We sell outdoor and water toys and want to add a floating camera boat to the range. A child steers it from a phone and watches what lies under the surface.

1. The boat stays afloat and sends live pictures of 640 × 480 from below the waterline. Picture and control must reach a phone at the waterside over 10 m.
2. The child can aim the view from level ahead to straight down, 90 degrees in all, within 2 seconds. The boat lights close subjects in shade.
3. It makes 0.3 m/s in still water, turns on the spot, and trims no more than 5 degrees at full speed.
4. It runs for 15 minutes fully on, and recharges from an ordinary 5 V USB-A supply in 90 minutes.
5. It measures at most 210 × 160 × 70 mm, to suit our carton, and weighs at most 110 g.
6. Everything electrical is protected to IP67. The boat is used in pools and lakes, including soft water of 100 µS/cm, in full sun with air and water at 30 °C.
7. There is no switch for the child to find. The boat wakes when it is put in the water, and its drive stops within 2 seconds of being lifted out.
8. It is for ages 8 and up, to EN 71 and EN 62115. The battery can't be reached without a tool.
9. Our repair bench can exchange the battery and the electronics.
10. We plan 50,000 a year. This is a cheap toy, so parts and assembly time matter more than a long life.

We run our own moulding, printing, packing and assembly lines, with a toolroom. Regular suppliers cover electronics, motors, batteries, machined and pressed metal, castings, wire goods, rubber, foam, sheet plastics and textiles.

**Design reasoning**

**What the water and the child ask for**

Radio hardly passes through water, so the antenna must stay above the surface while the camera looks out below it. IP67 means 1 m of water, about 10 kPa, on every seal. Turning on the spot needs a turning moment without headway. Stopping out of the water needs a sensor that a wet deck can't fool.

**Keep a small capsule dry and let the hull flood**

| Question | Chosen | Alternative, and why it loses |
|---|---|---|
| What stays dry | A round capsule; its main joint is π × 61.5 = 193 mm long | A dry hull: a seam of about 500 mm round a star-shaped rim |
| Steering | Two fixed thrusters, 101 mm apart | One propeller and a rudder: no turning at rest |
| Aiming | Camera tilts inside a fixed window | A fixed 120° lens: 480 lines give only 4 a degree |
| Tilt gearing | Worm and two spur stages | Spur stages of 4.5 to 1: three give only 91 to 1, and they don't hold the angle |

The boat is 140 mm long, 190 mm across and 61 mm high. Sixteen slots, 1.2 mm wide, flood and drain the belly; a 3.6 mm hole in the tail fin lets the air out. Foam floats in wings, nose and tail steady it.

By volume it displaces about 155 cm³ when pushed under, against 95 g, so the buoyancy in reserve is some 60% of its weight. The water should stand 4 mm above the hull seam. That leaves the board's top, 16.4 mm above the seam, about 12 mm clear of it. These are estimates for the tank.

**Closing the capsule**

A smoked, transparent dome closes a tub on a 60 × 1.5 mm O-ring, with six screws. The groove is 1.1 mm deep, a nominal squeeze of 0.4/1.5 = 27%. The flanges yield a little between screws, so the ring is soft, 50 Shore A.

Leads enter through one well in the tub's floor and are potted in epoxy. The well widens downward, so water pressure wedges the potting in.

**Seeing through a curved window under water**

Where the camera looks through it, the window is a sphere of 16 mm radius about the tilt axis, with a 1.3 mm wall. Below level the view stays alike at every angle; above the axis the window rises as a straight collar. Under water it acts as a lens: 0.252/0.016 − 0.585/0.0147 = −24 dioptres. Distant things seem about 40 mm away, so the camera is bought focused there.

**Thrust**

Each pod holds a 7 × 16 mm coreless motor that drives a 17 mm propeller directly. With 17 ohms in its winding and about 1.5 in bridge and shunt, it stalls on 3.7 V at 0.2 A and 0.58 mN m. At 6,300 of its 12,000 rpm about 0.58 × (1 − 6,300/12,000) = 0.28 mN m is left. Propeller and seal should need 0.28 mN m there, under the 0.40 rated.

The pair should push 0.14 N, for about 0.37 m/s. The motors' sleeve bearings carry the 0.07 N each. The propellers have opposite hands, so their torques cancel.

Thrust acts about 11 mm below the drag: 0.14 × 11 = 1.5 mN m. The hull should right itself with 3.3 mN m at 5°, so it trims about 2°.

On a full cell a jammed motor gives 0.66 mN m, or 0.08 N at the blade tip, which is gentle on a finger.

**Tilting without a moving seal**

The whole drive sits in the capsule. The ratio is 24 × 32/12 × 54/12 = 288. At 2,880 rpm the drum turns 60° a second, so 90° takes 1.5 s.

I ask for 8 mN m at the drum. The motor's rated 0.16 mN m gives 0.16 × 288 × 0.28 = 13 mN m, with a cautious efficiency. A foam washer takes about 1 mN m of that, to stop the drum flopping in the gears' play. The worm's lead angle is atan(1.26/(π × 4.8)) = 4.8°, low enough to hold the angle by friction.

A lug in an arc slot ends the travel. The controller sees the current rise there and counts from that stop, so no encoder is needed.

**Power, heat and waking**

Fully on, the boat should draw 0.55 A. Fifteen minutes take 138 mAh of the 250 mAh pouch cell.

The board makes about 1.25 W. An aluminium spreader takes it to the tub's wetted floor; its upright costs 0.0206/(225 × 9.8e-6) × 1.25 = 12 K. The cell has its own heat pad on that floor.

Two electrodes under the belly, 13.6 mm apart, sense the water. A rib between them reaches 1.8 mm deeper than their heads, so a hanging drop doesn't join them.

**Materials and processes at 50,000 a year**

This volume pays for moulds with slides.

| Pieces | Material | Process | What it asks of the shape |
|---|---|---|---|
| Shells, tub, pods, caps, tilt frame and cover | ABS | Injection moulding | Even walls, draft, cored bosses |
| Dome, window | PC | Injection moulding | Gates out of the view |
| Propellers, worm, middle gear, camera shroud | PA6 | Injection moulding | Worm split along its axis |
| Camera cradle, worm wheel | Acetal | Injection moulding | Its teeth run on nylon |
| Shaft seals, charge bung | Silicone | Rubber moulding | The bung's barb strips from its mould |
| Floats | Closed-cell foam | Moulding | Draft both ways from the seam |
| Shaft bushes | Brass | Turning, knurling | Plain sleeve |
| Electrodes | Brass, nickel plated | Cold heading | Round head and shank |
| Heat spreader | Aluminium 1050-H14 | Stamping | Constant sheet, two bends |
| Heat pads; foam pads, drag washer | Silicone; foam | Die cutting | Flat outlines |
| Main board | FR4 | Etching, reflow | Parts on top |

Motors, camera, lamp, cell, radio module, connectors, charge socket, O-ring, gear pins, screws and potting epoxy are bought.

**Leads and plugs**

All leads are 0.6 mm across. Thruster pairs run up the pylons and inside the wings to the well. The camera's ribbon passes by the tilt axis, so its length hardly changes. Cell, charge lead and tilt unit have plugs of their own kinds. The thrusters and electrodes share a type, so a swap is possible; it damages nothing and shows at the test.

**Building and opening it**

1. Press bushes into propellers and worm, so that no press force passes through a motor.
2. Put seal and motor into each pod, then bond the propeller on. Bond the worm to its motor, and build the tilt unit with drum, gears and spreader.
3. Fit electrodes, pods and charge socket to the lower shell; lower the tub over the leads and pot them.
4. Fit cell, tilt unit and board; plug in and test.
5. Close the dome and leak-test. Add floats and upper shell, with nine screws from below.

To reach the cell, the bench removes 20 screws: nine in the hull, six in the dome, two in the board and three in the tilt unit.

**Verdict on each need**

- Picture and 10 m reach: the camera gives 640 × 480; reach to be tested.
- Aim: met by calculation, 90° in 1.5 s of the 2 s allowed. Looking level, the upper half of the picture passes through the straight collar and is less sharp. Rays rising more than about 12° meet the nose, atan((26.6 − 16)/(63 − 13)), so the top may be shaded. Before release this view must be traced with the camera's own field and aperture; if it is too poor, collar and nose need a new shape.
- Light: an LED beside the lens; its range is to be tested.
- Speed, turning and trim: 0.37 m/s and 2° estimated; to be tested.
- Run time: 55% of the cell by calculation; to be tested.
- Charging: 250 mAh at 0.3 A is 50 minutes plus the taper; to be tested, with a USB-A cable that is still to be chosen.
- Size: met, 190 × 140 × 61 mm against 210 × 160 × 70. Mass: met by estimate, 95 g against 110; to be weighed.
- IP67: to be tested on capsule, pods and charge socket.
- Sun at 30 °C: the board may reach 74 °C and the cell 39 °C; to be tested.
- Waking in soft water: expected from 50 µS/cm; to be tested. It won't wake in distilled water.
- Stopping: within 1.1 s expected; to be tested.
- EN 71 and EN 62115: to be tested. Battery behind screws: met.
- Repair: met for cell, board and tilt unit. Thrusters, charge socket and electrodes can't be exchanged, because they or their leads are potted. That is the price of one simple seal, and it leaves this need open: they must get sealed plugs outside the capsule, or the buyer must agree that the bench swaps lower shell and tub as one unit.
- Volume: the processes suit 50,000 a year. Cost: not costed. Assembly time: not worked out either; with 25 screws in each boat, both must be known before release.

On a table the boat leans on its window, which can scratch. It needs a stand, or feet that reach below the window; neither is in the model yet.

design.py (build123d, millimetres) builds the pieces and their assembly, and ends with product, the parts list, where each made piece names the folder of its shop programs. Its other words: bodies: what moves as one, the first standing still; joins: how the copies of a body hold; joints: a tree, each at 0 in the pose drawn; stops: copies that meet at the end of a range; couples: gears, screws, belts and cables; cables: drawn only; order: each copy with the way it comes from, and how far; show: about six seconds of the product at work; in_place: wound, tied or threaded where it sits; yearly: how many are made in a year; spec: the ratings, loads, sizes and flows of such a product; drives: what moves each axis; tools: tool points with their payload; balances: it walks, flies, swims or balances. Part 1 of 2:

FILE: design.py
import math
from functools import cache

from build123d import *


# x runs aft and y to starboard. The dome's axis is x = y = 0, the crown of the camera window z = 0.

# ---- Hull
SEAM = 30
WALL = 1.3
RIM_WALL = 1.9
DRAFT = 1
RIB_DRAFT = 0.6
ROOT = 0.4  # radius in inside corners
WALL_ROOT = 0.6  # the same between the walls of the camera cradle and of the tilt cover
LEAD_IN = 0.3
PLAY = 0.2  # across a fit between moulded pieces: twice what the moulds hold
# The starboard rim from nose to tail: x, y, then edge height and fullness of the deck, and the same of the belly.
RIM = [
    (-66, 0, 4.4, 0.9, 3.4, 0.3),
    (-61, 12, 4.5, 0.85, 3.5, 0.3),
    (-47, 23.5, 4.5, 0.8, 3.8, 0.3),
    (-28.5, 38, 4.3, 0.6, 4.0, 0.15),
    (-10.5, 54, 4.0, 0.3, 3.9, -0.1),
    (5, 73.5, 3.6, -0.1, 3.6, -0.45),
    (17, 90.5, 3.3, -0.45, 3.4, -0.7),
    (25, 94.5, 3.2, -0.55, 3.4, -0.75),
    (28.5, 88, 3.2, -0.55, 3.4, -0.7),
    (27, 74, 3.4, -0.4, 3.5, -0.5),
    (27.5, 55, 3.5, -0.15, 3.6, -0.15),
    (36.5, 34.5, 3.5, 0.05, 3.6, 0.1),
    (53, 21.5, 3.5, 0.2, 3.6, 0.15),
    (69, 10.5, 3.3, 0.3, 3.6, 0.1),
    (74, 0, 3.2, 0.35, 3.6, 0.1),
]
CROWN = {1: (26, 12.5), -1: (12, 11.2)}  # radius and height of the circle in which the deck (1) and the belly (-1) end
BELLY_LEVEL = 0.25  # the belly's slope at its crown, as a share of the mean
EDGE_TURN = 6  # how early along a rib the round edge is complete
RINGS, RIBS_A_ROW, FIRST_RIB = 18, 3, 5
LIP_IN, LIP_H = 1.15, 0.7  # stepped lip of the seam
EYE_AT, EYE_TURN = (-41, 11.5, 39.5), (-12, -14, 5)
EYE_LONG, EYE_R, EYE_H, EYE_BLEND = 12.5, 6.5, 1.3, 6
FIN_FRONT, FIN_HALF, FIN_FOOT, FIN_TOP = 32, 7, 33, 40.6
FIN_TIP = [(48, FIN_HALF), (56, 5.6), (61.5, 2.6), (63.3, 0)]
TAIL_HOLE_X, TAIL_HOLE = 55, 3.6  # lets the air out as the hull floods
VENT_W = 1.2
FRONT_VENTS = [(2.9, -36, -25), (2.9, -23, -18), (8.7, -33, -24), (8.7, -22, -16.5)]  # y, from x, to x
SIDE_VENTS = [(17.5, -5.5, 18), (23, -5, 16), (26, -4, 14), (29, -3, 12)]
SIDE_SCREWS = [(-20, 36), (20.5, 43), (50, 12)]
NOSE_SCREW, NOSE_PILOT_DEPTH = (-52, 0), 6.5
HULL_SCREWS = [NOSE_SCREW] + [(x, side * y) for x, y in SIDE_SCREWS for side in (-1, 1)]
TIP_SCREWS, TIP_JOINT = [(17, -75), (17, 75)], SEAM - WALL  # in the thin wings their bosses meet below the seam
SCREW_JOINTS = {SEAM: HULL_SCREWS, TIP_JOINT: TIP_SCREWS}
OPENING_GAP, OPENING_ROUND = 0.35, 0.8  # round the window
DOME_ROUND, MOUTH_ROUND = 0.5, 0.4  # the edges of the dome's hole and of the screw wells

# ---- Thread-forming screws 2 x 6, 2 x 8 and 1.7 x 6, and their bosses
SCREW, SCREW_L, LONG_SCREW_L, SMALL_SCREW = 2, 6, 8, 1.7
PILOT, CLEAR, BOSS, HEAD_ROOM = 1.6, 2.2, 4.2, 4.4
PILOT_MOUTH, PILOT_DEPTH = 1.65, 5.3

# ---- Capsule: dome, tub and window
JOINT_Z = 31
DOME_R, DOME_GAP = 30, 0.3
FLANGE_R, FLANGE_T = 32.9, 1.8
EAR_R, EAR_D, EAR_T, EARS, FIRST_EAR = 35.2, 5.4, 2.4, 6, 30
EAR_FOOT, EAR_RIB = JOINT_Z + EAR_T - LONG_SCREW_L, 1.4
SEATED_EARS = (30, 150, 210, 330)  # these stand in sockets of the lower shell
HOLD_RIBS = (60, 120, 240, 300)  # ribs of the upper shell on the dome's flange
RING_BORE, RING_CORD, GROOVE_W, GROOVE_H = 60, 1.5, 2.1, 1.1  # O-ring 60 x 1.5
RING_SHORE = 50  # a soft ring, which the thin flanges keep squeezed between their screws too
TUB_WALL, TUB_R, TUB_FLAT_R, TUB_BASE, TUB_CHINE, TUB_RIM = 1.2, 28.6, 24.6, 22.6, 24.6, 28.6
TUB_FLOOR = TUB_BASE + TUB_WALL
# The leads from outside lie in the slots of a dam on the belly, rise through a well in the tub's floor, and are potted there
WELL_FRONT, WELL_R, WELL_HALF, WELL_CORNER, WELL_DRAFT = 21.5, 27, 8.8, 1.2, 2
DAM_IN, DAM_OUT, DAM_SLOT, POTTING_TOP = 0.4, 1.8, 1.9, 27.6
LEAD_X, LEAD_Z = 24, 23.4
LANES = {"left": -3.4, "charge": 0, "right": 3.4}
# The electrodes' heads stand clear of the belly on two studs, where they drip dry; their shanks rise through the potting
ELECTRODES, ELECTRODE_Z, ELECTRODE_PAD = [(LEAD_X, -6.8), (LEAD_X, 6.8)], 18.2, 3.8
ELECTRODE_D, ELECTRODE_L, ELECTRODE_HEAD, ELECTRODE_HEAD_H = 1.5, 13.5, 2.8, 0.8
ELECTRODE_ROUND, ELECTRODE_TIP = 0.4, 0.2
STUD_ROOT = 20.4  # in the belly's wall
SKEG_L, SKEG_T, SKEG_Z, SKEG_R = 11, 1.6, 15.6, 3  # a rib between the heads, deeper than they are, so that no drop or finger joins them
PIVOT_Z = 16
WINDOW_R, WINDOW_HALF, WINDOW_CHEEK, WINDOW_FULL = 16, 14, 2, 2.8
WINDOW_BALL, WINDOW_SHOULDER = 12, (45, 60)  # so many degrees to each side it is a sphere about the pivot, free of astigmatism
WINDOW_FLANGE = 1.7

# ---- Thrusters. A pod's origin is on its axis, at the seam of its cap.
POD_X, POD_Y, POD_Z = -3.6, 50.5, 14
POD_D, POD_L, CAP_STRAIGHT, CAP_SPIGOT = 9.6, 24.8, 1, 2
PYLON_X, PYLON_L, PYLON_W, PYLON_R = 10, 17, 5.5, 1.6
PYLON_TOP, PYLON_ROOF = 26.8, 1.8  # in its socket
CHANNEL_X, CHANNEL_L, CHANNEL_W, CHANNEL_PASS = 3.9, 2.2, 3.1, 4  # lead channel, and its hole in the hull
PYLON_SCREW_X, PYLON_CORE_X, PYLON_CORE_L = 8.4, 14, 6.4
MOTOR_D, MOTOR_L, MOTOR_SHAFT, MOTOR_OUT, MOTOR_NOSE = 7, 16, 1, 6, 2.5
MOTOR_FACE, MOTOR_SEAT, POD_MOUTH = 21.4, 8, 7.4
CRUSH_RIBS, CRUSH_R, CRUSH = 3, 0.5, 0.03  # they centre the can on the seal
SEAL_POCKET, SEAL_POCKET_L, SHAFT_HOLE = 4.5, 2.2, 1.3
SEAL_D, SEAL_L, SEAL_WALL, SEAL_MOUTH, SEAL_LIP = 4.8, 1.7, 0.55, 1.4, 0.8  # lip seal, packed with grease
HUB_GAP, HUB_D, HUB_L = 0.4, 3.6, 5.3
BUSH_D, BUSH_L, BUSH_SEAT, BUSH_LEAD_IN = 2, 3, 1.9, 0.15  # knurled bushes under the hubs and the worm; the knurl rises to 2.15
BOND_PLAY = 0.05  # of a bush on its shaft, for the retaining compound
BLADE = [(1.2, 2.6, 1.2), (2.6, 3.4, 1), (4.2, 6.2, 0.8), (5.6, 7.4, 0.7), (7, 6.4, 0.7), (8, 4, 0.7), (8.5, 1.6, 0.7)]  # radius, chord, thickness
BLADE_PITCH, BLADE_Z = 8, 2  # a fine pitch, which lets the small motor run freely
BLADE_TURN = 20  # from straight down, outboard

# ---- Camera drum
# Angles lie in the x-z plane, from aft over the top. In the drum's own frame the lens looks ahead.
TILT, TILT_RANGE, TILT_SPEED = 45, 90, 60  # degrees below the horizon, in all, and a second
LOOK_AHEAD, LOOK_DOWN = -TILT, TILT_RANGE - TILT
DRUM_R, DRUM_SIDE_R, DRUM_HALF, DRUM_WALL = 13.2, 11, 9, 1
DRUM_OPEN, DRUM_OPEN_R = (-30, 113), 10  # the way out for the flex, and room for the gear pin
TRUNNION, TRUNNION_HUB = 2, 3.6
DRAG_D, DRAG_T = 9.8, 1  # soft washer, squeezed by a third: its 1 mN m keeps the drum from flopping in the gears' play
LUG_R, LUG_AT, LUG_D = 8.5, 45, 2
DRUM_SCREW, DRUM_PEG, PEG_D, PEG_L = (6.2, 310), (8, 122), 1.6, 2.5  # radius, angle
CAMERA_W, CAMERA_BACK, CAMERA_BASE, CAMERA_H, LENS_D = 8, 7, 2.6, 6, 6.5
FLEX_W, FLEX_NOTCH, FLEX_LOOP = 6, 1.8, 1  # the ribbon leaves the lower edge of the camera's back, and turns up to the pivot
LED_Y, LED_BACK, LED_D, LED_FLANGE = -6, 7.3, 3, 3.8

# ---- Tilt drive: worm 1 to 24, then 12 to 32 and 12 to 54
MODULE, PRESSURE, BACKLASH, SHIFT = 0.4, 20, 0.08, 0.25
SECTOR_Z, PINION_Z, WHEEL_Z, WORM_WHEEL_Z = 54, 12, 32, 24
SECTOR_ENDS = (-3.5, 13.5)  # in teeth from aft
TILT_RATIO = WORM_WHEEL_Z * WHEEL_Z * SECTOR_Z // PINION_Z**2
SECTOR_W, WHEEL_W, PINION_W, WORM_WHEEL_W = 1.8, 1.2, 2.5, 1.8
MIDDLE_AT, WORM_WHEEL_AT = 78, 28  # direction from the axis before
WORM_D, WORM_L, WORM_GAP = 4.8, 4.7, 1.6
GEAR_Y, WORM_Y = 10.6, 6.8
PIN_D, PIN_L, PIN_END, PIN_HOLE, GEAR_BORE = 1, 10, 12.9, 1.1, 1.1
PIN_BOSS = 3
PIN_STEM = 2.6  # at the tip of the cover's stems; the gears' gates lie outside it
PIN_SEAT = PIN_D - 0.01  # a light press in the frame, which ABS bears; the cover's blind holes keep the pins in
TILT_D, TILT_L, TILT_SHAFT, TILT_OUT, TILT_NOSE, TILT_FACE = 6, 12, 0.8, 4, 2.2, 6.1
PLATE_T, FRAME_Y, COVER_Y, PLATE_HALF = 1.2, 10.8, -9.6, 19.5  # inner faces of the two plates
FRAME_NECK, COVER_NECK = 4.5, 9.4  # half the width of their legs
POSTS, POST_D, POST_CORE = [(-16.3, 27.5), (16.3, 27.5)], 3.9, 13
COLLAR_H, COLLAR_OPEN = 5, 150  # the posts enter their collars before pins and trunnion meet the cover
SADDLES, SADDLE_T, SADDLE_H, SADDLE_SEAT, STOP_H = (-3.9, 3.9), 1.2, 8.2, 6.1, 5.2
MOTOR_PAD = (6, 5, 1.5)  # squeezed by a third, it keeps the can from turning
FRAME_FEET, COVER_FOOT, FOOT_Z, FOOT_W, FOOT_T = [(-11.3, 15.7), (11.3, 15.7)], (-19.6, -13.8), 29, 5.4, 1.4
FEET = [*FRAME_FEET, COVER_FOOT]

# ---- Electrics
BOARD_L, BOARD_W, BOARD_T, BOARD_CORNER, BOARD_Z = 38, 35, 1, 4, 45.4
BOARD_TOP = BOARD_Z + BOARD_T
BOARD_SCREWS = [(15, 8.7), (-15, -8.7)]
MODULE_AT, RADIO_W, RADIO_L = (0, 7.25), 15.4, 20.5  # ESP32-S3-MINI-1, antenna to starboard
FLEX_AT, FLEX_T = (-14.6, 3.2), 0.15  # 24-way FPC socket, 0.5 pitch
# Sockets: x, y, the direction in which the leads leave, and the poles. The cell's is a Hirose DF52, the others are JST ACH.
# Cell, charge lead and tilt unit each have a plug of their own kind. The three like plugs carry no supply and no lamp.
SOCKETS = {
    "right": (15.2, 3.6, 0, 2),
    "charge": (15.2, -2.25, 0, 3),
    "left": (15.2, -8.1, 0, 2),
    "cell": (6.55, -14.4, 270, 2),
    "water": (1.3, -13.9, 270, 2),
    "tilt": (-6.5, -13.9, 270, 4),
}
LIKE_SOCKETS = ("right", "left", "water")
# Each pair's socket, and the two poles that it takes there
PAIRS = {**{name: (name, 1, 2) for name in (*LIKE_SOCKETS, "cell", "tilt")}, "charge": ("charge", 1, 3), "lamp": ("tilt", 3, 4)}
SOCKET_L, SOCKET_H, SOCKET_PITCH, SOCKET_ENDS = 4.3, 1.4, 1.2, 1.8  # JST ACH; it is so much wider than its poles
DF52_W, DF52_L, DF52_H, DF52_PITCH, DF52_WALL, DF52_MATED = 3.8, 2.8, 1.75, 0.8, 0.5, 4.1  # Hirose DF52, and its length with the plug in
# Pouch cell 801230. It stands low in the tub, on the wetted floor, under a shelf of the tilt cover.
CELL_T, CELL_W, CELL_L, CELL_BOARD, CELL_EDGE = 8, 12, 31.5, 4.5, 1.5
CELL_X, CELL_Y = 1, -17.5  # its middle
CELL_ROOM = 0.5  # at its edges, and for swelling
CELL_PAD, PAD_R = (22, 4, 1.5), 1.5  # squeezed by a third between shelf and cell
SHELF_L, SHELF_Y = 24, -19
# Heat pads are squeezed by a fifth. Two lie in recesses of the tub's floor, which is thinner there; the third lies under the board.
CELL_BED, BOARD_PAD_T, FLOOR_PAD_T, PAD_SQUEEZE, FLOOR_RECESS = (24, 5.5), 0.5, 1, 0.2, 0.2
# The heat spreader runs from under the radio module, down the tilt frame, to a foot on the floor. It keeps behind the antenna.
SPREADER_T, SPREADER_W, SPREADER_FROM = 0.6, 16.4, -3
SOLE_FROM, SOLE_WIDENS, SOLE_HALF, SOLE_R = 14.9, 18.3, 13, 23.8  # the foot lies outside the window, and widens beyond the tub's bosses
# DC socket 2.5 x 0.7. It opens downward, into a recess under the tail, and is shut by a bung on a flap
JACK_X, JACK_D, JACK_L, JACK_BORE, JACK_BACK, JACK_HOLE = 55, 5.2, 8.4, 2.6, 1.2, 3.4
RECESS_W, RECESS_Z = 8.4, 25.1
JACK_SEAT, JACK_CUP = RECESS_Z + WALL, 31
FLAP_W, FLAP_T, STEM_D, STEM_L, STEM_CORE = 7.6, 1.2, 2.9, 4.3, 1.3
BARB_X, BARB_NECK, BARB_D, BARB_H = 47, 2, 3, 1.6
FLOAT_FROM, FLOAT_TO, FLOAT_IN = 40, 71, 1.12  # span of a wing's float, and how many walls it lies inside the skin
NOSE_FLOAT, NOSE_FLOOR, TAIL_FLOAT, TAIL_FLOOR = -38, 28.5, 38.5, 26.7  # where the other two begin, in x and z
THRUSTER_OHMS, TILT_OHMS = 17, 40  # the motors' windings
WIRE, BEND = 0.6, 3.1  # AWG 28, as the ACH and DF52 contacts take it, and its bend radius in diameters

ON_FLOOR = (Align.CENTER, Align.CENTER, Align.MIN)
HANGING = (Align.CENTER, Align.CENTER, Align.MAX)


def polar(radius, angle, origin=(0, 0)):
    return origin[0] + radius * math.cos(math.radians(angle)), origin[1] + radius * math.sin(math.radians(angle))


def across(y):
    """The x-z plane at y. It faces port."""
    return Plane.XZ.offset(-y)


def level(z):
    return Plane.XY.offset(z)


MIDDLE = polar(MODULE * (SECTOR_Z + PINION_Z) / 2, MIDDLE_AT, (0, PIVOT_Z))
WORM_WHEEL = polar(MODULE * (WHEEL_Z + PINION_Z) / 2, WORM_WHEEL_AT, MIDDLE)
WORM_Z = WORM_WHEEL[1] + (MODULE * WORM_WHEEL_Z + WORM_D) / 2
WORM_X, WORM_LEAD = TILT_FACE + WORM_GAP, math.pi * MODULE
MIDDLE_L, WORM_WHEEL_L = WHEEL_W + PINION_W, GEAR_Y - WORM_Y + WORM_WHEEL_W / 2
EAR_PLACES = [polar(EAR_R, FIRST_EAR + k * 360 / EARS) for k in range(EARS)]
PYLON_PLACES = [(POD_X + PYLON_X, side * POD_Y) for side in (-1, 1)]
RECESS_FLOOR = TUB_FLOOR - FLOOR_RECESS
BED_Z = RECESS_FLOOR + FLOOR_PAD_T * (1 - PAD_SQUEEZE)  # the cell and the spreader's foot stand here
CELL_TOP, POUCH_X = BED_Z + CELL_W, CELL_X - CELL_BOARD / 2
SHELF_Z = CELL_TOP + CELL_PAD[2] * 2 / 3
SPREADER_TOP = BOARD_Z - BOARD_PAD_T * (1 - PAD_SQUEEZE)
SPREADER_Y = FRAME_Y + PLATE_T + PLAY / 2  # inner face of its upright
BOARD_PAD = (SPREADER_W, SPREADER_Y - SPREADER_T - SPREADER_FROM)
WIRE_Z = BOARD_TOP + 0.8


# ---- The hull's skin


@cache
def rim_rows():
    """The rows of both sides as a closed ring, and the slopes of the smooth curve through them."""
    rows = RIM + [(x, -y, *rest) for x, y, *rest in RIM[-2:0:-1]]
    slopes = [[0] * 6 for _ in rows]
    for _ in range(30):
        for i in range(len(rows)):
            k = (i + 1) % len(rows)
            slopes[i] = [(3 * (b - a) - p - q) / 4 for a, b, p, q in zip(rows[i - 1], rows[k], slopes[i - 1], slopes[k])]
    return rows, slopes


def blend(a, b, p, q, t):
    """The cubic from a to b that starts with slope p and ends with slope q."""
    return (1 + 2 * t) * (1 - t) ** 2 * a + t * (1 - t) ** 2 * p + t * t * (3 - 2 * t) * b + t * t * (t - 1) * q


def rim_row(u):
    """The row at place u along the rim."""
    rows, slopes = rim_rows()
    i, k = math.floor(u) % len(rows), (math.floor(u) + 1) % len(rows)
    return [blend(*ends, u % 1) for ends in zip(rows[i], rows[k], slopes[i], slopes[k])]


@cache
def rib_point(side, u, t):
    """A point of the rib that runs from the rim at u (t = 0), round the edge, to the crown (t = 1). z counts from the seam."""
    x, y, *shape = rim_row(u)
    edge, full = shape[:2] if side > 0 else shape[2:]
    radius, height = CROWN[side]
    (x0, y0, *_), (x1, y1, *_) = rim_row(u - 0.001), rim_row(u + 0.001)
    rim, inward = Vector(x, y), Vector(y1 - y0, x0 - x1).normalized()
    even = math.pi * (1 - u / (len(RIM) - 1))
    bearing = even + math.remainder(math.atan2(y, x) - even, math.tau) / 2
    crown = Vector(math.cos(bearing), math.sin(bearing)) * radius
    shoulder, run = inward * 0.9 * edge, t**3
    round_in = (1 - 1 / math.cosh(EDGE_TURN * t)) / (1 - 1 / math.cosh(EDGE_TURN))
    round_up = edge * math.tanh(EDGE_TURN * t)
    lean = inward * math.tan(math.radians(DRAFT)) * round_up * (1 - run)
    plan = rim + shoulder * round_in + lean + (crown - rim - shoulder) * run
    rise = blend(0, 1, 1 + full, 1 - full if side > 0 else BELLY_LEVEL, run)
    return Vector(plan.X, plan.Y, round_up + (height - edge) * rise)


def ring(side, t, sideways=0.0, down=0.0, z=None):
    """The closed curve through all ribs at t, moved into the hull sideways and down; flat at z if that is given."""
    points = []
    for k in range(2 * (len(RIM) - 1) * RIBS_A_ROW):
        u = FIRST_RIB + k / RIBS_A_ROW
        here = rib_point(side, u, t)
        normal = (rib_point(side, u, t + 0.001) - here).cross(rib_point(side, u + 0.001, t) - rib_point(side, u - 0.001, t)).normalized()
        height = here.Z - down * normal.Z if z is None else z
        points.append(Vector(here.X - sideways * normal.X, here.Y - sideways * normal.Y, SEAM + side * height))
    if not sideways:
        return Wire([Edge.make_spline(points, periodic=True, parameters=list(range(len(points) + 1)))])
    quarter, loop = len(points) // 4, points + points[:1]  # an inner ring is drawn in four parts
    return Wire([Edge.make_spline(loop[k:k + quarter + 1], parameters=list(range(quarter + 1))) for k in range(0, len(points), quarter)])


@cache
def hull(side, depth=0.0):
    """The solid deck (1) or belly (-1). With depth: what lies so many walls inside it, and on past the seam."""
    sideways, down = depth * RIM_WALL, depth * WALL
    past = [ring(side, 0, sideways - 0.03, z=-1.2)] if depth else []
    between = [ring(side, (k / RINGS) ** 1.1, sideways, down) for k in range(1, RINGS)]
    return Solid.make_loft([*past, ring(side, 0, sideways, z=0), *between, ring(side, 1, sideways, z=CROWN[side][1] - down)])


@cache
def eyes(sink=0.0):
    """The two oval swellings on the nose, sunk by so much."""
    with BuildPart() as eye:
        with BuildSketch(level(EYE_H - EYE_R)):
            Ellipse(EYE_LONG, EYE_R)
            split(bisect_by=Plane.XZ)
        revolve(axis=Axis((0, 0, EYE_H - EYE_R), (1, 0, 0)))
        split(bisect_by=level(-2.5))
    right = Pos(0, 0, -sink) * Location(EYE_AT, EYE_TURN) * eye.part.solid()
    return [right, right.mirror(Plane.XZ)]


def fin_outline(inset, z):
    tip = FIN_TIP[-1][0] - inset
    side = [(FIN_TIP[0][0] + (x - FIN_TIP[0][0]) * (tip - FIN_TIP[0][0]) / (FIN_TIP[-1][0] - FIN_TIP[0][0]), y * (1 - inset / FIN_HALF)) for x, y in FIN_TIP]
    points = side + [(x, -y) for x, y in side[-2::-1]]
    with BuildSketch(level(z)) as outline:
        with BuildLine():
            Spline(*points, tangents=[(1, 0), (-1, 0)])
            Polyline(points[-1], (FIN_FRONT + inset, points[-1][1]), (FIN_FRONT + inset, points[0][1]), points[0])
        make_face()
    return outline.sketch


@cache
def fin(inset=0.0):
    """The flat-topped fin on the tail, or what lies so far inside it."""
    with BuildPart() as body:
        loft([fin_outline(inset - 0.4, FIN_FOOT - inset), fin_outline(inset, FIN_TOP - inset)])
        if not inset:
            fillet(body.faces().sort_by(Axis.Z)[-1].edges().sort_by(Axis.X)[1:], 0.6)
    return body.part


def window_edges(grow, z, way):
    """The aft (1) or front (-1) part of the window's plan, from one cheek to the other: an arc between two full shoulders."""
    turns = [math.radians(a) for a in WINDOW_SHOULDER]
    reach = [((math.cos(a) / (WINDOW_R + grow)) ** WINDOW_FULL + (math.sin(a) / (WINDOW_HALF + grow)) ** WINDOW_FULL) ** (-1 / WINDOW_FULL) for a in turns]
    points = [polar(WINDOW_R + grow, WINDOW_BALL), *map(polar, reach, WINDOW_SHOULDER), (WINDOW_CHEEK, WINDOW_HALF + grow)]
    slopes = [polar(1, WINDOW_BALL + 90), (-1, 0.03)]
    first, last = (
        Edge.make_spline([Vector(way * x, side * y, z) for x, y in points], [Vector(way * x, side * y) for x, y in slopes], scale=False) for side in (-way, way)
    )
    return first, Edge.make_three_point_arc(first @ 0, (way * (WINDOW_R + grow), 0, z), last @ 0), last


def window_plan(grow, z):
    aft, front = window_edges(grow, z, 1), window_edges(grow, z, -1)
    return Face(Wire([*aft, Edge.make_line(aft[-1] @ 1, front[0] @ 1), *front, Edge.make_line(front[-1] @ 1, aft[0] @ 1)]))


@cache
def window_body(grow, top):
    """The window's drum with its collar up to top, grown by so much."""
    edges = window_edges(grow, PIVOT_Z, 1)
    port, starboard = edges[0] @ 1, edges[-1] @ 1
    axis = Wire.make_polygon([starboard, (0, starboard.Y, PIVOT_Z), (0, port.Y, PIVOT_Z), port], close=False)
    with BuildPart() as body:
        revolve(Face(Wire([*edges, *axis.edges()])), Axis((0, 0, PIVOT_Z), (0, 1, 0)), 180)
        loft([window_plan(grow, PIVOT_Z), window_plan(grow + (top - PIVOT_Z) * math.tan(math.radians(DRAFT)), top)])
    return body.part


def pylon_plan(grow, z, places):
    with BuildSketch(level(z)) as plan:
        with Locations(*places):
            RectangleRounded(PYLON_L + 2 * grow, PYLON_W + 2 * grow, PYLON_R + grow)
    return plan.sketch


def recess_plan(width, z):
    """The oval of the charge bung, round its barb and its stem."""
    with BuildSketch(level(z)) as plan:
        with Locations(((BARB_X + JACK_X) / 2, 0)):
            SlotCenterToCenter(JACK_X - BARB_X, width)
    return plan.sketch


def skeg():
    with BuildPart() as rib:
        with BuildSketch(level(STUD_ROOT)):
            with Locations((LEAD_X, 0)):
                Rectangle(SKEG_L, SKEG_T)
        extrude(amount=SKEG_Z - STUD_ROOT, taper=RIB_DRAFT)
        fillet(rib.faces().sort_by(Axis.Z)[0].edges().filter_by(Axis.Y), SKEG_R)
    return rib.part


def sole_plan(start, grow=0.0):
    """The foot of the heat spreader from y = start outward, grown by so much."""
    with BuildSketch() as plan:
        with Locations((0, start - grow)):
            Rectangle(SPREADER_W + 2 * grow, SOLE_R, align=(Align.CENTER, Align.MIN))
        with Locations((0, SOLE_WIDENS - grow)):
            Rectangle(2 * SOLE_HALF + 2 * grow, SOLE_R, align=(Align.CENTER, Align.MIN))
        Circle(SOLE_R + grow, mode=Mode.INTERSECT)
        fillet(plan.vertices().filter_by(lambda corner: corner.Y > start), SPREADER_T)
    return plan.sketch


def tub_body(lift):
    """The solid tub below its flange, lifted by so much."""
    with BuildPart() as body:
        with BuildSketch(Plane.XZ):
            with Locations((0, lift)):
                Polygon((0, TUB_BASE), (TUB_FLAT_R, TUB_BASE), (TUB_R - 0.1, TUB_CHINE), (TUB_R, JOINT_Z), (0, JOINT_Z), align=None)
        revolve(axis=Axis.Z)
    return body.part


def well_plan(grow, z):
    front, half = WELL_FRONT - grow, WELL_HALF + grow
    aft = math.sqrt((WELL_R + grow) ** 2 - half**2)
    with BuildSketch(level(z)) as plan:
        with BuildLine():
            ThreePointArc((aft, -half), (WELL_R + grow, 0), (aft, half))
            Polyline((aft, half), (front, half), (front, -half), (aft, -half))
        make_face()
        fillet(plan.vertices(), WELL_CORNER + grow)
    return plan.sketch


def well(grow=0.0):
    """The bore of the lead well, grown by so much. It widens downward, so that the water wedges the potting in."""
    with BuildPart() as bore:
        extrude(well_plan(grow, TUB_RIM), -9, taper=-WELL_DRAFT)
    return bore.part


def under_well(grow):
    """The room under the lead well, grown by so much, up to the tub's skin."""
    with BuildPart() as room:
        extrude(well_plan(grow, TUB_CHINE), -5)
        add(tub_body(-PLAY / 2), mode=Mode.SUBTRACT)
    return room.part


# ---- Shells


@cache
def make_upper_shell():
    with BuildPart() as room:
        add([hull(1, 1), fin(WALL), *eyes(WALL)])
        with BuildSketch(level(SEAM)):  # bosses for the hull screws
            with Locations(*HULL_SCREWS, *TIP_SCREWS):
                Circle(BOSS / 2 - 0.1)
        extrude(amount=12, taper=-RIB_DRAFT, mode=Mode.SUBTRACT)
        with BuildSketch(level(JOINT_Z + FLANGE_T)):  # ribs that hold the capsule down
            for angle in HOLD_RIBS:
                with Locations(Location(polar(FLANGE_R, angle), angle)):
                    Rectangle(4.4, 0.9)
        extrude(amount=10, taper=-RIB_DRAFT, mode=Mode.SUBTRACT)
    with BuildPart() as shell:
        add(hull(1))
        add(eyes())
        fillet(shell.edges(Select.NEW), EYE_BLEND)
        with Locations((0, 0, JOINT_Z)):
            Sphere(DOME_R + DOME_GAP, mode=Mode.SUBTRACT)
        fillet(shell.edges(Select.NEW).filter_by(lambda edge: (edge @ 0.5).Z > FIN_TOP), DOME_ROUND)
        add(fin())
        add(room.part, mode=Mode.SUBTRACT)
        extrude(Face(ring(1, 0, LIP_IN - PLAY, z=-1), [ring(1, 0, RIM_WALL + 0.8, z=-1)]), 1 + LIP_H + PLAY, dir=(0, 0, 1), mode=Mode.SUBTRACT)
        with Locations((TAIL_HOLE_X, 0, FIN_TOP)):
            Cylinder(TAIL_HOLE / 2, 2 * WALL + 1, mode=Mode.SUBTRACT)
        with BuildSketch(level(SEAM)):
            with Locations(*TIP_SCREWS):
                Circle(BOSS / 2 - 0.1)
        extrude(amount=TIP_JOINT - SEAM, taper=RIB_DRAFT)
        for z, places in SCREW_JOINTS.items():
            for place in places:
                with BuildSketch(level(z)):
                    with Locations(place):
                        Circle(PILOT_MOUTH / 2)
                extrude(amount=NOSE_PILOT_DEPTH if place == NOSE_SCREW else PILOT_DEPTH, taper=RIB_DRAFT, mode=Mode.SUBTRACT)
    return shell.part


@cache
def make_lower_shell():
    seats = [polar(EAR_R, angle) for angle in SEATED_EARS]
    with BuildPart() as dam:  # holds the leads in place, and the potting in
        add(under_well(DAM_OUT))
        add(under_well(DAM_IN), mode=Mode.SUBTRACT)
        with Locations(*[(WELL_R, y, LEAD_Z - WIRE / 2) for y in LANES.values()]):
            Box(4, DAM_SLOT, 3, align=ON_FLOOR, mode=Mode.SUBTRACT)
    with BuildPart() as room:
        add(hull(-1, 1))
        for z, places in SCREW_JOINTS.items():
            with BuildSketch(level(z)):  # wells of the hull screws
                with Locations(*places):
                    Circle(HEAD_ROOM / 2 + 1)
            extrude(amount=-10, taper=-RIB_DRAFT, mode=Mode.SUBTRACT)
        extrude(pylon_plan(WALL, PYLON_TOP + PYLON_ROOF, PYLON_PLACES), -7.5, taper=-DRAFT, mode=Mode.SUBTRACT)
        extrude(recess_plan(RECESS_W + 2 * WALL, JACK_SEAT), -5, taper=-DRAFT, mode=Mode.SUBTRACT)
        with BuildSketch(level(EAR_FOOT + 1.5)):  # sockets for four of the tub's bosses
            with Locations(*seats):
                Circle(BOSS / 2 + 1.2)
                Circle(SCREW / 2 + 0.4, mode=Mode.SUBTRACT)
        extrude(amount=-6, taper=-RIB_DRAFT, mode=Mode.SUBTRACT)
        add(dam.part, mode=Mode.SUBTRACT)
    with BuildPart() as cup:  # the charge socket is bonded into it
        with BuildSketch(level(JACK_SEAT)):
            with Locations((JACK_X, 0)):
                Circle(JACK_D / 2 + 1.1)
                Circle((JACK_D + PLAY) / 2, mode=Mode.SUBTRACT)
        extrude(amount=JACK_CUP - JACK_SEAT, taper=RIB_DRAFT)
        chamfer(cup.faces().sort_by(Axis.Z)[-1].inner_wires()[0].edges(), LEAD_IN)
    with BuildPart() as skin:
        add(hull(-1))
        extrude(window_plan(OPENING_GAP, PIVOT_Z), TUB_BASE - PIVOT_Z, dir=(0, 0, 1), mode=Mode.SUBTRACT)
        fillet(skin.edges(Select.NEW).filter_by(lambda edge: (edge @ 0.5).Z < TUB_BASE - 2), OPENING_ROUND)
        for z, places in SCREW_JOINTS.items():
            with BuildSketch(level(z - WALL)):
                with Locations(*places):
                    Circle(HEAD_ROOM / 2)
            extrude(amount=-8, taper=-RIB_DRAFT, mode=Mode.SUBTRACT)
            fillet(skin.edges(Select.NEW).filter_by(GeomType.BSPLINE), MOUTH_ROUND)
    with BuildPart() as shell:
        add(skin.part)
        add(room.part, mode=Mode.SUBTRACT)
        extrude(Face(ring(-1, 0, LIP_IN, z=0), [ring(-1, 0, RIM_WALL - 0.05, z=0)]), LIP_H, dir=(0, 0, 1))
        add(cup.part)
        with BuildSketch(level(ELECTRODE_Z)):
            with Locations(*ELECTRODES):
                Circle(ELECTRODE_PAD / 2)
        extrude(amount=STUD_ROOT - ELECTRODE_Z, taper=-DRAFT)
        add(skeg())
        with BuildSketch(level(EAR_FOOT)):
            for seat, angle in zip(seats, SEATED_EARS):
                with Locations(Location(seat, angle)):
                    Circle(BOSS / 2 + PLAY)
                    Rectangle(BOSS, EAR_RIB + 2 * PLAY, align=(Align.MAX, Align.CENTER))
        extrude(amount=2, taper=-3, mode=Mode.SUBTRACT)
        extrude(pylon_plan(PLAY / 2, PYLON_TOP, PYLON_PLACES), -6, taper=-DRAFT, mode=Mode.SUBTRACT)
        extrude(recess_plan(RECESS_W, RECESS_Z), -4, taper=-DRAFT, mode=Mode.SUBTRACT)
        with BuildSketch(level(PIVOT_Z)):
            with Locations(*HULL_SCREWS, *TIP_SCREWS, *[(POD_X + PYLON_SCREW_X, y) for _, y in PYLON_PLACES]):
                Circle(CLEAR / 2)
            with Locations(*[(POD_X + CHANNEL_X, y) for _, y in PYLON_PLACES]):
                Circle(CHANNEL_PASS / 2)  # passes a pod's plug
            with Locations(*ELECTRODES):
                Circle((ELECTRODE_D + PLAY) / 2)
            with Locations((JACK_X, 0)):
                Circle(JACK_HOLE / 2)
            with Locations((BARB_X, 0)):
                Circle(BARB_NECK / 2)
            for y, front, back in FRONT_VENTS + SIDE_VENTS:
                with Locations(((front + back) / 2, y), ((front + back) / 2, -y)):
                    SlotOverall(back - front, VENT_W)
        extrude(amount=SEAM - PIVOT_Z + 1, mode=Mode.SUBTRACT)
    return shell.part


def make_charge_bung():
    """A flap that hangs on its barb. The stem seals in the socket's bore, round the pin. It is drawn in place."""
    stem, top = STEM_D / 2, RECESS_Z + STEM_L
    with BuildPart() as bung:
        extrude(recess_plan(FLAP_W, RECESS_Z), -FLAP_T)
        fillet(bung.faces().sort_by(Axis.Z)[0].edges(), 0.5)
        with BuildSketch(Plane.XZ):
            with Locations((JACK_X, 0)):
                Polygon((0, RECESS_Z), (stem, RECESS_Z), (stem, top - 0.6), (stem - LEAD_IN, top), (STEM_CORE / 2, top), (STEM_CORE / 2, top - 2 * STEM_CORE), (0, top - 2 * STEM_CORE), align=None)
        revolve(axis=Axis((JACK_X, 0, 0), (0, 0, 1)))
        with Locations((BARB_X, 0, RECESS_Z)):
            Cylinder(BARB_NECK / 2, WALL, align=ON_FLOOR)
        with Locations((BARB_X, 0, JACK_SEAT)):
            Cone(BARB_D / 2, BARB_NECK / 2 - LEAD_IN, BARB_H, align=ON_FLOOR)
    return bung.part


# ---- Floats of closed-cell foam


def filling(plan, floor):
    """What fills the hull over that plan, down to floor. It is drafted both ways from the seam."""
    return [hull(half, FLOAT_IN) & Solid.extrude_taper(plan, Vector(0, 0, reach), 2) for half, reach in ((1, 12), (-1, floor - SEAM))]


def float_pocket(side, grow=0.0):
    """Room in a float for the pylon's socket and the motor's leads."""
    with BuildPart() as pocket:
        with BuildSketch(level(SEAM + 1.6 + grow)):
            with Locations((POD_X + PYLON_X, side * POD_Y)):
                RectangleRounded(PYLON_L + 2 * (WALL + 0.3 + grow), PYLON_W + 2 * (WALL + 0.3 + grow), 2.5 + grow)
            SlotCenterPoint((POD_X + CHANNEL_X + 5, side * (POD_Y - 6)), (POD_X + CHANNEL_X + 10, side * (POD_Y - 12)), 4.6 + 2 * grow)
        extrude(amount=-12)
    return pocket.part


@cache
def wing_float(side):
    """It steadies the boat in roll."""
    with BuildPart() as span:
        with BuildSketch(level(SEAM)):
            with Locations((0, side * (FLOAT_FROM + FLOAT_TO) / 2)):
                Rectangle(70, FLOAT_TO - FLOAT_FROM)
            with Locations((SIDE_SCREWS[1][0] + 6, side * (SIDE_SCREWS[1][1] - 6)), (SIDE_SCREWS[0][0] - 0.5, side * SIDE_SCREWS[0][1])):
                RectangleRounded(20, 20, 3.5, mode=Mode.SUBTRACT)
    with BuildPart() as foam:
        add(filling(span.pending_faces[0], SEAM - 12))
        add(float_pocket(side), mode=Mode.SUBTRACT)
    return foam.part


def make_left_float():
    return wing_float(-1)


def make_right_float():
    return wing_float(1)


@cache
def make_nose_float():
    """With the tail's float it holds the boat level against the thrust. The bilge drains under both."""
    with BuildSketch(level(SEAM)) as plan:
        with Locations((NOSE_FLOAT, 0)):
            Rectangle(40, 80, align=(Align.MAX, Align.CENTER))
        with Locations(NOSE_SCREW):
            Circle(HEAD_ROOM / 2 + 1.3, mode=Mode.SUBTRACT)
    with BuildPart() as foam:
        add(filling(plan.sketch.face(), NOSE_FLOOR))
    return foam.part


@cache
def make_tail_float():
    """Its slot takes the charge socket with its leads, and lets the air out through the fin."""
    x, y = SIDE_SCREWS[-1]
    with BuildSketch(level(SEAM)) as plan:
        with Locations((TAIL_FLOAT, 0)):
            Rectangle(40, 80, align=(Align.MIN, Align.CENTER))
        with Locations((x, -y), (x, y)):
            Circle(HEAD_ROOM / 2 + 1.3, mode=Mode.SUBTRACT)
        with Locations((JACK_X, 0)):
            Circle(JACK_D / 2 + 1.4, mode=Mode.SUBTRACT)
            Rectangle(JACK_X, BARB_D + 0.6, align=(Align.MAX, Align.CENTER), mode=Mode.SUBTRACT)
    with BuildPart() as foam:
        add(filling(plan.sketch.face(), TAIL_FLOOR))
    return foam.part


# ---- Capsule


def make_dome():
    with BuildPart() as dome:
        Sphere(DOME_R, arc_size1=0, align=ON_FLOOR)
        with BuildSketch():
            Circle(FLANGE_R)
        extrude(amount=FLANGE_T, taper=DRAFT)
        fillet(dome.edges().filter_by(GeomType.CIRCLE).filter_by_position(Axis.Z, FLANGE_T - 0.1, FLANGE_T + 0.1).sort_by(SortBy.RADIUS)[0], ROOT)
        with BuildSketch():
            with PolarLocations(EAR_R - 1.5, EARS, FIRST_EAR):
                RectangleRounded(EAR_D + 3, EAR_D, 2.2)
        extrude(amount=EAR_T, taper=DRAFT)
        Sphere(DOME_R - WALL, mode=Mode.SUBTRACT)
        with PolarLocations(EAR_R, EARS, FIRST_EAR):
            Hole(CLEAR / 2)
    return dome.part


@cache
def make_tub():
    groove_r, inner, lip = (RING_BORE + RING_CORD) / 2, TUB_R - TUB_WALL, DOME_R - WALL - PLAY
    with BuildPart() as chimney:  # round the lead well
        add(well(TUB_WALL))
        add(tub_body(TUB_WALL / 2), mode=Mode.INTERSECT)
    with BuildPart() as tub:
        with BuildSketch(Plane.XZ) as section:
            Polygon(
                (0, TUB_BASE), (TUB_FLAT_R, TUB_BASE), (TUB_R - 0.1, TUB_CHINE), (TUB_R, TUB_RIM), (FLANGE_R - 0.05, TUB_RIM), (FLANGE_R, JOINT_Z),
                (lip, JOINT_Z), (lip - 0.02, JOINT_Z + 1), (lip - 0.2, JOINT_Z + 1.2),  # the lip that centres the dome
                (inner + 0.05, JOINT_Z + 1.2), (inner - 0.1, TUB_CHINE + 0.75), (TUB_FLAT_R - 0.3, TUB_FLOOR), (0, TUB_FLOOR),
                align=None,
            )
            fillet(section.vertices().filter_by(lambda corner: 0 < corner.X <= TUB_R + 0.1 and corner.Y < JOINT_Z - 1), ROOT)
            with Locations((groove_r, JOINT_Z)):
                Rectangle(GROOVE_W, 2 * GROOVE_H, mode=Mode.SUBTRACT)
        revolve(axis=Axis.Z)
        with BuildSketch(level(JOINT_Z)):  # bosses for the dome's screws
            with Locations(*EAR_PLACES):
                Circle(BOSS / 2 + 0.05)
        extrude(amount=EAR_FOOT - JOINT_Z, taper=RIB_DRAFT)
        with BuildSketch(level(JOINT_Z)):
            with PolarLocations(FLANGE_R + 0.5, EARS, FIRST_EAR):
                Rectangle(2.4, 3.2)
        extrude(amount=TUB_RIM - JOINT_Z, taper=RIB_DRAFT)
        with BuildSketch(level(TUB_RIM)):  # ribs that carry the seal's push from the bosses to the wall
            with PolarLocations((TUB_R + EAR_R - SCREW) / 2, EARS, FIRST_EAR):
                Rectangle(EAR_R - TUB_R - 0.8, EAR_RIB)
        extrude(amount=EAR_FOOT - TUB_RIM, taper=RIB_DRAFT)
        add(chimney.part)
        with BuildSketch(level(FOOT_Z)):  # bosses for the tilt unit
            with Locations(*FEET):
                Circle(BOSS / 2)
        extrude(amount=TUB_FLOOR - FOOT_Z, taper=-RIB_DRAFT)
        with BuildSketch(level(TUB_FLOOR)):
            with Locations((-PLATE_HALF - PLAY - TUB_WALL / 2, FRAME_Y), (PLATE_HALF + PLAY + TUB_WALL / 2, FRAME_Y)):  # fences that place the tilt frame
                Rectangle(TUB_WALL, 4)
            with Locations((0, CELL_Y - (CELL_T + TUB_WALL) / 2 - CELL_ROOM)):  # fences round the cell
                Rectangle(CELL_L / 2, TUB_WALL)
            with Locations(*[(CELL_X + way * ((CELL_L + TUB_WALL) / 2 + CELL_ROOM), CELL_Y + 1.5) for way in (-1, 1)]):
                Rectangle(TUB_WALL, 3)
        extrude(amount=2.6, taper=DRAFT)
        with BuildSketch(level(TUB_FLOOR)):  # recesses for the two heat pads
            add(sole_plan(SOLE_FROM, PLAY))
            with Locations((POUCH_X, CELL_Y)):
                RectangleRounded(CELL_BED[0] + 2 * PLAY, CELL_BED[1] + 2 * PLAY, PAD_R + PLAY)
        extrude(amount=-FLOOR_RECESS, mode=Mode.SUBTRACT)
        extrude(window_plan(0.2, TUB_BASE), TUB_WALL, dir=(0, 0, 1), mode=Mode.SUBTRACT)
        with BuildSketch(level(JOINT_Z)):
            with Locations(*EAR_PLACES):
                Circle(PILOT_MOUTH / 2)
        extrude(amount=EAR_FOOT - JOINT_Z, taper=RIB_DRAFT, mode=Mode.SUBTRACT)
        with BuildSketch(level(FOOT_Z)):
            with Locations(*FEET):
                Circle(PILOT_MOUTH / 2)
        extrude(amount=-PILOT_DEPTH, taper=RIB_DRAFT, mode=Mode.SUBTRACT)
        add(well(), mode=Mode.SUBTRACT)
    return tub.part


def make_lead_potting():
    """Poured into the well and the dam, round the electrodes and the six leads."""
    with BuildPart() as potting:
        add([well(), under_well(DAM_IN)])
        add(hull(-1, FLOAT_IN), mode=Mode.INTERSECT)
        split(bisect_by=level(POTTING_TOP), keep=Keep.BOTTOM)
        with Locations(*ELECTRODES):
            Cylinder(ELECTRODE_D / 2, TUB_RIM, align=ON_FLOOR, mode=Mode.SUBTRACT)
        for y in [lane + pole * SOCKET_PITCH / 2 for lane in LANES.values() for pole in (-1, 1)]:
            with BuildLine():
                FilletPolyline((LEAD_X, y, TUB_RIM), (LEAD_X, y, LEAD_Z), (TUB_R, y, LEAD_Z), radius=BEND * WIRE)
            with BuildSketch(level(TUB_RIM)):
                with Locations((LEAD_X, y)):
                    Circle(WIRE / 2)
            sweep(mode=Mode.SUBTRACT)
    return potting.part


def make_window():
    with BuildPart() as window:
        add(window_body(0, TUB_FLOOR))
        extrude(window_plan(WINDOW_FLANGE, TUB_BASE), TUB_WALL, dir=(0, 0, -1))
        fillet(window.faces().filter_by(Plane.XY).sort_by(Axis.Z)[0].inner_wires()[0].edges(), ROOT)
        add(window_body(-WALL, TUB_FLOOR), mode=Mode.SUBTRACT)
    return window.part


def make_electrode():
    """Senses the water. The head's bearing face is z = 0."""
    with BuildPart() as pin:
        Cylinder(ELECTRODE_HEAD / 2, ELECTRODE_HEAD_H, align=HANGING)
        fillet(pin.edges().sort_by(Axis.Z)[0], ELECTRODE_ROUND)
        Cylinder(ELECTRODE_D / 2, ELECTRODE_L, align=ON_FLOOR)
        chamfer(pin.edges().sort_by(Axis.Z)[-1], ELECTRODE_TIP)
    return pin.part


# ---- Thrusters


def pod_bore():
    seat, floor = (MOTOR_D + PLAY) / 2, MOTOR_FACE + SEAL_POCKET_L
    with BuildPart() as bore:
        with BuildSketch():
            Polygon(
                (0, 0), (POD_L, 0), (POD_L, SHAFT_HOLE / 2), (floor, SHAFT_HOLE / 2), (floor, SEAL_POCKET / 2 - 0.03),
                (MOTOR_FACE + LEAD_IN, SEAL_POCKET / 2), (MOTOR_FACE, SEAL_POCKET / 2 + LEAD_IN),
                (MOTOR_FACE, seat), (MOTOR_FACE - MOTOR_SEAT, seat), (0.3, POD_MOUTH / 2), (0, POD_MOUTH / 2 + 0.3),
                align=None,
            )
        revolve(axis=Axis.X)
        with Locations(Plane.YZ.offset(MOTOR_FACE - MOTOR_SEAT)), PolarLocations(MOTOR_D / 2 - CRUSH + CRUSH_R, CRUSH_RIBS, 90):
            Cylinder(CRUSH_R, MOTOR_SEAT, align=ON_FLOOR, mode=Mode.SUBTRACT)
            Cone(CRUSH_R / 2, CRUSH_R, 1.5, align=HANGING, mode=Mode.SUBTRACT)
    return bore.part


def pod_channel():
    with BuildPart() as channel:
        with BuildSketch(level(PYLON_TOP - POD_Z)):
            with Locations((CHANNEL_X, 0)):
                RectangleRounded(CHANNEL_L, CHANNEL_W, 0.8)
        extrude(amount=POD_Z - PYLON_TOP + 2, taper=RIB_DRAFT)
    return channel.part


@cache
def make_pod():
    top = PYLON_TOP - POD_Z
    with BuildPart() as pod:
        with BuildSketch(Plane.YZ):
            Circle(POD_D / 2)
        extrude(amount=POD_L)
        fillet(pod.faces().sort_by(Axis.X)[-1].edges(), 1.5)
        chamfer(pod.faces().sort_by(Axis.X)[0].edges(), 0.15)
        extrude(pylon_plan(0, top, [(PYLON_X, 0)]), 2 - top, taper=-RIB_DRAFT)
        chamfer(pod.faces().sort_by(Axis.Z)[-1].edges(), 0.3)
        add([pod_bore(), pod_channel()], mode=Mode.SUBTRACT)
        with BuildSketch(level(top)):  # coring
            with Locations((PYLON_CORE_X, 0)):
                RectangleRounded(PYLON_CORE_L, CHANNEL_W, 0.8)
        extrude(amount=POD_D / 2 + 0.1 - top, taper=RIB_DRAFT, mode=Mode.SUBTRACT)
        with Locations((PYLON_SCREW_X, 0, top)):
            Hole(PILOT / 2, LONG_SCREW_L - PYLON_ROOF + 0.6)
    return pod.part


def make_pod_cap():
    """The nose points to +z; the face at the seam is z = 0."""
    outer, spigot = POD_D / 2, (POD_MOUTH - PLAY) / 2
    inner = spigot - 0.9
    with BuildPart() as cap:
        with BuildSketch(Plane.XZ):
            with BuildLine():
                Polyline((0, CAP_STRAIGHT + outer), (0, CAP_STRAIGHT + outer - 1.5))
                RadiusArc((0, CAP_STRAIGHT + outer - 1.5), (inner - 0.1, CAP_STRAIGHT + outer - 1.4 - inner), inner - 0.1)
                Polyline(
                    (inner - 0.1, CAP_STRAIGHT + outer - 1.4 - inner), (inner, -CAP_SPIGOT), (spigot - 0.3, -CAP_SPIGOT), (spigot, 0.3 - CAP_SPIGOT),
                    (spigot, 0), (outer - 0.15, 0), (outer, 0.15), (outer, CAP_STRAIGHT),
                )
                RadiusArc((outer, CAP_STRAIGHT), (0, CAP_STRAIGHT + outer), -outer)
            make_face()
        revolve(axis=Axis.Z)
    return cap.part


def make_pod_potting():
    with BuildPart() as potting:
        add(pod_channel())
        split(bisect_by=level(POD_D / 2 + 1))
        with BuildSketch():
            with Locations((CHANNEL_X, -SOCKET_PITCH / 2), (CHANNEL_X, SOCKET_PITCH / 2)):
                Circle(WIRE / 2)
        extrude(amount=PYLON_TOP, mode=Mode.SUBTRACT)
    return potting.part


def make_shaft_seal():
    """A cup with a soft lip, which points to the water (+z) and is pressed on by it. The motor's nose backs it at z = 0."""
    outer, mouth, lip = SEAL_D / 2, SEAL_MOUTH / 2, SEAL_LIP / 2
    with BuildPart() as seal:
        with BuildSketch(Plane.XZ):
            Polygon(
                (mouth, 0), (outer, 0), (outer, SEAL_L - 0.5), (outer - 0.25, SEAL_L), (outer - SEAL_WALL - 0.1, SEAL_L), (outer - SEAL_WALL - 0.1, SEAL_WALL),
                (mouth + SEAL_WALL - 0.1, SEAL_WALL), (lip + SEAL_WALL, SEAL_L - PLAY), (lip, SEAL_L - PLAY),
                align=None,
            )
        revolve(axis=Axis.Z)
    return seal.part


def bush(shaft):
    """It is pressed into its hub first, and then bonded to the motor's shaft. The shaft enters at z = 0."""
    with BuildPart() as sleeve:
        Cylinder(BUSH_D / 2, BUSH_L, align=ON_FLOOR)
        chamfer(sleeve.edges().sort_by(Axis.Z)[-1], BUSH_LEAD_IN)
        Hole((shaft + BOND_PLAY) / 2)
        chamfer(sleeve.faces().sort_by(Axis.Z)[0].inner_wires()[0].edges(), BUSH_LEAD_IN)
    return sleeve.part

def bush_seat(length):
    """The bore of a hub so long: a lead-in, the seat, and coring behind its shoulder."""
    seat = BUSH_SEAT / 2
    with BuildPart() as bore:
        with BuildSketch(Plane.XZ):
            Polygon((0, 0), (seat + 0.2, 0), (seat, 0.3), (seat, BUSH_L), (seat - 0.35, BUSH_L), (seat - 0.35, length - 1.2), (0, length - 1.2), align=None)
        revolve(axis=Axis.Z)
    return bore.part


def make_propeller_bush():
    return bush(MOTOR_SHAFT)


def blade_angle(radius):
    return math.degrees(math.atan2(BLADE_PITCH, math.tau * radius))


def blade_plane(radius):
    return Plane((radius, 0, BLADE_Z), x_dir=(0, 1, 0), z_dir=(1, 0, 0))


def propeller(hand):
    """Two blades, right-handed (1) or left-handed (-1). z points aft from the hub's front face."""
    with BuildPart() as blade:
        for radius, chord, thickness in BLADE:
            with BuildSketch(blade_plane(radius)):
                SlotOverall(chord, thickness, rotation=hand * blade_angle(radius))
        loft()
    with BuildPart() as screw:
        Cone(HUB_D / 2, HUB_D / 2 - 0.1, HUB_L, align=ON_FLOOR)
        fillet(screw.faces().sort_by(Axis.Z)[-1].edges(), 0.9)
        with PolarLocations(0, 2):
            add(blade.part)
        add(bush_seat(HUB_L), mode=Mode.SUBTRACT)
    return screw.part


def make_left_propeller():
    return propeller(1)


def make_right_propeller():
    return propeller(-1)


# ---- Gears


@cache
def teeth(count, shift):
    """Outline of an involute wheel, with a tooth on +x."""
    pitch, pressure = MODULE * count / 2, math.radians(PRESSURE)
    base, tip, root = pitch * math.cos(pressure), pitch + MODULE * (1 + shift), pitch - MODULE * (1.25 - shift)
    half = (MODULE * (math.pi / 2 + 2 * shift * math.tan(pressure)) - BACKLASH / 2) / (2 * pitch) + math.tan(pressure) - pressure

    def flank(radius, angle, way):
        roll = math.acos(min(base / radius, 1))
        return polar(radius, angle + way * math.degrees(half - math.tan(roll) + roll))

    start, edges = max(base, root), []
    for k in range(count):
        angle, step = k * 360 / count, 360 / count
        for way in (-1, 1):
            edges.append(Edge.make_three_point_arc(*(flank(r, angle, way) for r in (start, (start + tip) / 2, tip))))
            if root < base:
                edges.append(Edge.make_line(flank(root, angle, way), flank(base, angle, way)))
        edges.append(Edge.make_line(flank(tip, angle, -1), flank(tip, angle, 1)))
        edges.append(Edge.make_line(flank(root, angle, 1), flank(root, angle + step, -1)))
    return Face(Wire(edges))


def double_gear(first, first_w, second, second_w):
    with BuildPart() as gear:
        extrude(first, first_w, dir=(0, 0, 1))
        extrude(Pos(0, 0, first_w) * second, second_w, dir=(0, 0, 1))
        Hole(GEAR_BORE / 2)
        chamfer(gear.faces().sort_by(Axis.Z)[0].inner_wires()[0].edges(), LEAD_IN)
    return gear.part


def make_middle_gear():
    return double_gear(teeth(WHEEL_Z, -SHIFT), WHEEL_W, teeth(PINION_Z, SHIFT), PINION_W)


def make_worm_wheel():
    return double_gear(teeth(PINION_Z, SHIFT), WORM_WHEEL_L - WORM_WHEEL_W, teeth(WORM_WHEEL_Z, 0), WORM_WHEEL_W)


def make_worm():
    """One start, right-handed; on +x a groove lies at z = 0."""
    pitch, root, beyond = WORM_D / 2, WORM_D / 2 - 1.25 * MODULE, WORM_D / 2 + 1.5 * MODULE

    def half(radius):
        return WORM_LEAD / 4 + BACKLASH / 2 + (radius - pitch) * math.tan(math.radians(PRESSURE))

    section = Face(Wire.make_polygon([(root, 0, -half(root)), (beyond, 0, -half(beyond)), (beyond, 0, half(beyond)), (root, 0, half(root))]))
    groove = Solid.sweep(section, Wire([Edge.make_helix(WORM_LEAD, WORM_LEAD, pitch)]), is_frenet=True)
    with BuildPart() as worm:
        Cylinder(pitch + MODULE, WORM_L, rotation=(0, 0, 90), align=ON_FLOOR)
        for turn in range(-1, math.ceil(WORM_L / WORM_LEAD) + 1):
            add(Pos(0, 0, turn * WORM_LEAD) * groove, mode=Mode.SUBTRACT)
        add(bush_seat(WORM_L), mode=Mode.SUBTRACT)
    return worm.part


def make_worm_bush():
    return bush(TILT_SHAFT)


def mesh_turn(turn, count, toward, mate):
    """How far the mate is turned, so that it meshes with a wheel that is turned so far."""
    return toward + 180 - (0.5 - (toward - turn) * count / 360 % 1) * 360 / mate


# ---- Camera drum


def fan(angles, reach):
    """Corners of a fan about the origin."""
    return [(0, 0), *(polar(reach, angles[0] + (angles[1] - angles[0]) * k / 4) for k in range(5))]


def face_at(builder, y):
    """The largest flat face at that y."""
    return builder.faces().filter_by(Plane.XZ).filter_by_position(Axis.Y, y - 0.01, y + 0.01).sort_by(SortBy.AREA)[-1]


def roots(builder, y):
    """The edges round all that stands free on that face."""
    return face_at(builder, y).inner_wires().edges()


def drum_body(side, inset, end):
    """Half of the drum, so far inside its skin, out to y = side x end."""
    with BuildPart() as body:
        with BuildSketch():
            with BuildLine():
                TangentArc((DRUM_R - inset, 0), (DRUM_SIDE_R - inset, side * DRUM_HALF), tangent=(-0.02, side))
                Polyline((DRUM_SIDE_R - inset, side * DRUM_HALF), (0, side * DRUM_HALF), (0, 0), (DRUM_R - inset, 0))
            make_face()
            Rectangle(3 * DRUM_R, 2 * end, mode=Mode.INTERSECT)
        revolve(axis=Axis.Y)
    return body.part


def drum_half(side, side_wall, plate, root=0.0):
    """A cup with its trunnion, two claws for the camera, and half of the hole for the lens. root: the radius in its inside corners, but for the camera's square seat."""
    floor, grip = side * (DRUM_HALF - side_wall), (CAMERA_W + PLAY) / 2
    with BuildPart() as room:
        add(drum_body(side, DRUM_WALL, abs(floor)))
        with BuildSketch(across(0)):
            for up in (1, -1):
                back, front = PLAY / 2 - CAMERA_BACK, -CAMERA_BACK - CAMERA_BASE - PLAY / 2
                claw = [(back + 1, grip - 1.2), (back + 1, grip + 1), (-DRUM_R, grip + 1), (-DRUM_R, grip - 0.7), (front, grip - 0.7), (front, grip), (back, grip), (back, grip - 1.2)]
                Polygon(*[(x, up * z) for x, z in claw[::up]], align=None)
        extrude(amount=DRUM_HALF, dir=(0, side, 0), taper=0, mode=Mode.SUBTRACT)
        if root:
            fillet([*room.edges().filter_by(GeomType.BSPLINE), *face_at(room, floor).edges()], root)
        with BuildSketch(across(0)):  # notch for the ribbon, through the lip and the back of the lower claw
            with Locations((back + 1, -grip)):
                Rectangle(FLEX_NOTCH, 3, align=(Align.MAX, Align.CENTER))
        extrude(amount=FLEX_W / 2 + 0.3, dir=(0, side, 0))
    with BuildPart() as half:
        add(drum_body(side, 0, DRUM_HALF))
        add(room.part, mode=Mode.SUBTRACT)
        with BuildSketch(across(0)):
            Polygon(*fan(DRUM_OPEN, 2 * DRUM_R), align=None)
        extrude(amount=floor, dir=(0, 1, 0), mode=Mode.SUBTRACT)
        with BuildSketch(across(0)):
            Polygon(*fan(DRUM_OPEN, 2 * DRUM_R), align=None)
            Circle(DRUM_OPEN_R, mode=Mode.SUBTRACT)
        extrude(amount=DRUM_HALF, dir=(0, side, 0), mode=Mode.SUBTRACT)
        with BuildSketch(across(side * DRUM_HALF)):
            Circle(TRUNNION_HUB / 2)
        extrude(amount=abs(plate) - PLAY / 2 - DRUM_HALF, dir=(0, side, 0))
        with BuildSketch(across(side * DRUM_HALF)):
            Circle(TRUNNION / 2)
        extrude(amount=abs(plate) + PLATE_T - DRUM_HALF, dir=(0, side, 0))
        chamfer(half.faces().sort_by(Axis.Y)[-1 if side > 0 else 0].edges(), 0.3)
        with BuildSketch(Plane.YZ.offset(-CAMERA_BACK - CAMERA_BASE)):
            Circle((LENS_D + PLAY) / 2)
        extrude(amount=-CAMERA_H, mode=Mode.SUBTRACT)
    return half.part


@cache
def make_camera_cradle():
    """The starboard half of the drum, with the gear sector."""
    floor = DRUM_HALF - SECTOR_W
    with BuildPart() as cradle:
        with BuildSketch(across(DRUM_HALF)):
            Circle(DRUM_OPEN_R)
        extrude(amount=SECTOR_W)
        with BuildSketch(across(0)):
            with Locations(polar(*DRUM_SCREW)):
                Circle(SMALL_SCREW + 0.1)
            with Locations(polar(*DRUM_PEG)):
                Circle(PEG_D - 0.2)
        extrude(amount=-floor, taper=-RIB_DRAFT)
        fillet(roots(cradle, floor), ROOT)
        add(drum_half(1, SECTOR_W, FRAME_Y, WALL_ROOT))
        fillet(roots(cradle, DRUM_HALF), WALL_ROOT)
        with BuildSketch(across(DRUM_HALF)):
            add(teeth(SECTOR_Z, -SHIFT))
            Polygon(*fan([end * 360 / SECTOR_Z for end in SECTOR_ENDS], 2 * DRUM_R), align=None, mode=Mode.INTERSECT)
        extrude(amount=SECTOR_W)
        with BuildSketch(across(0)):
            with Locations(polar(*DRUM_PEG)):
                Circle(PEG_D / 2)
        extrude(amount=PEG_L, taper=DRAFT)
        with BuildSketch(across(0)):
            with Locations(polar(*DRUM_SCREW)):
                Circle(0.41 * SMALL_SCREW)
        extrude(amount=-floor - 0.5, taper=RIB_DRAFT, mode=Mode.SUBTRACT)
    return cradle.part
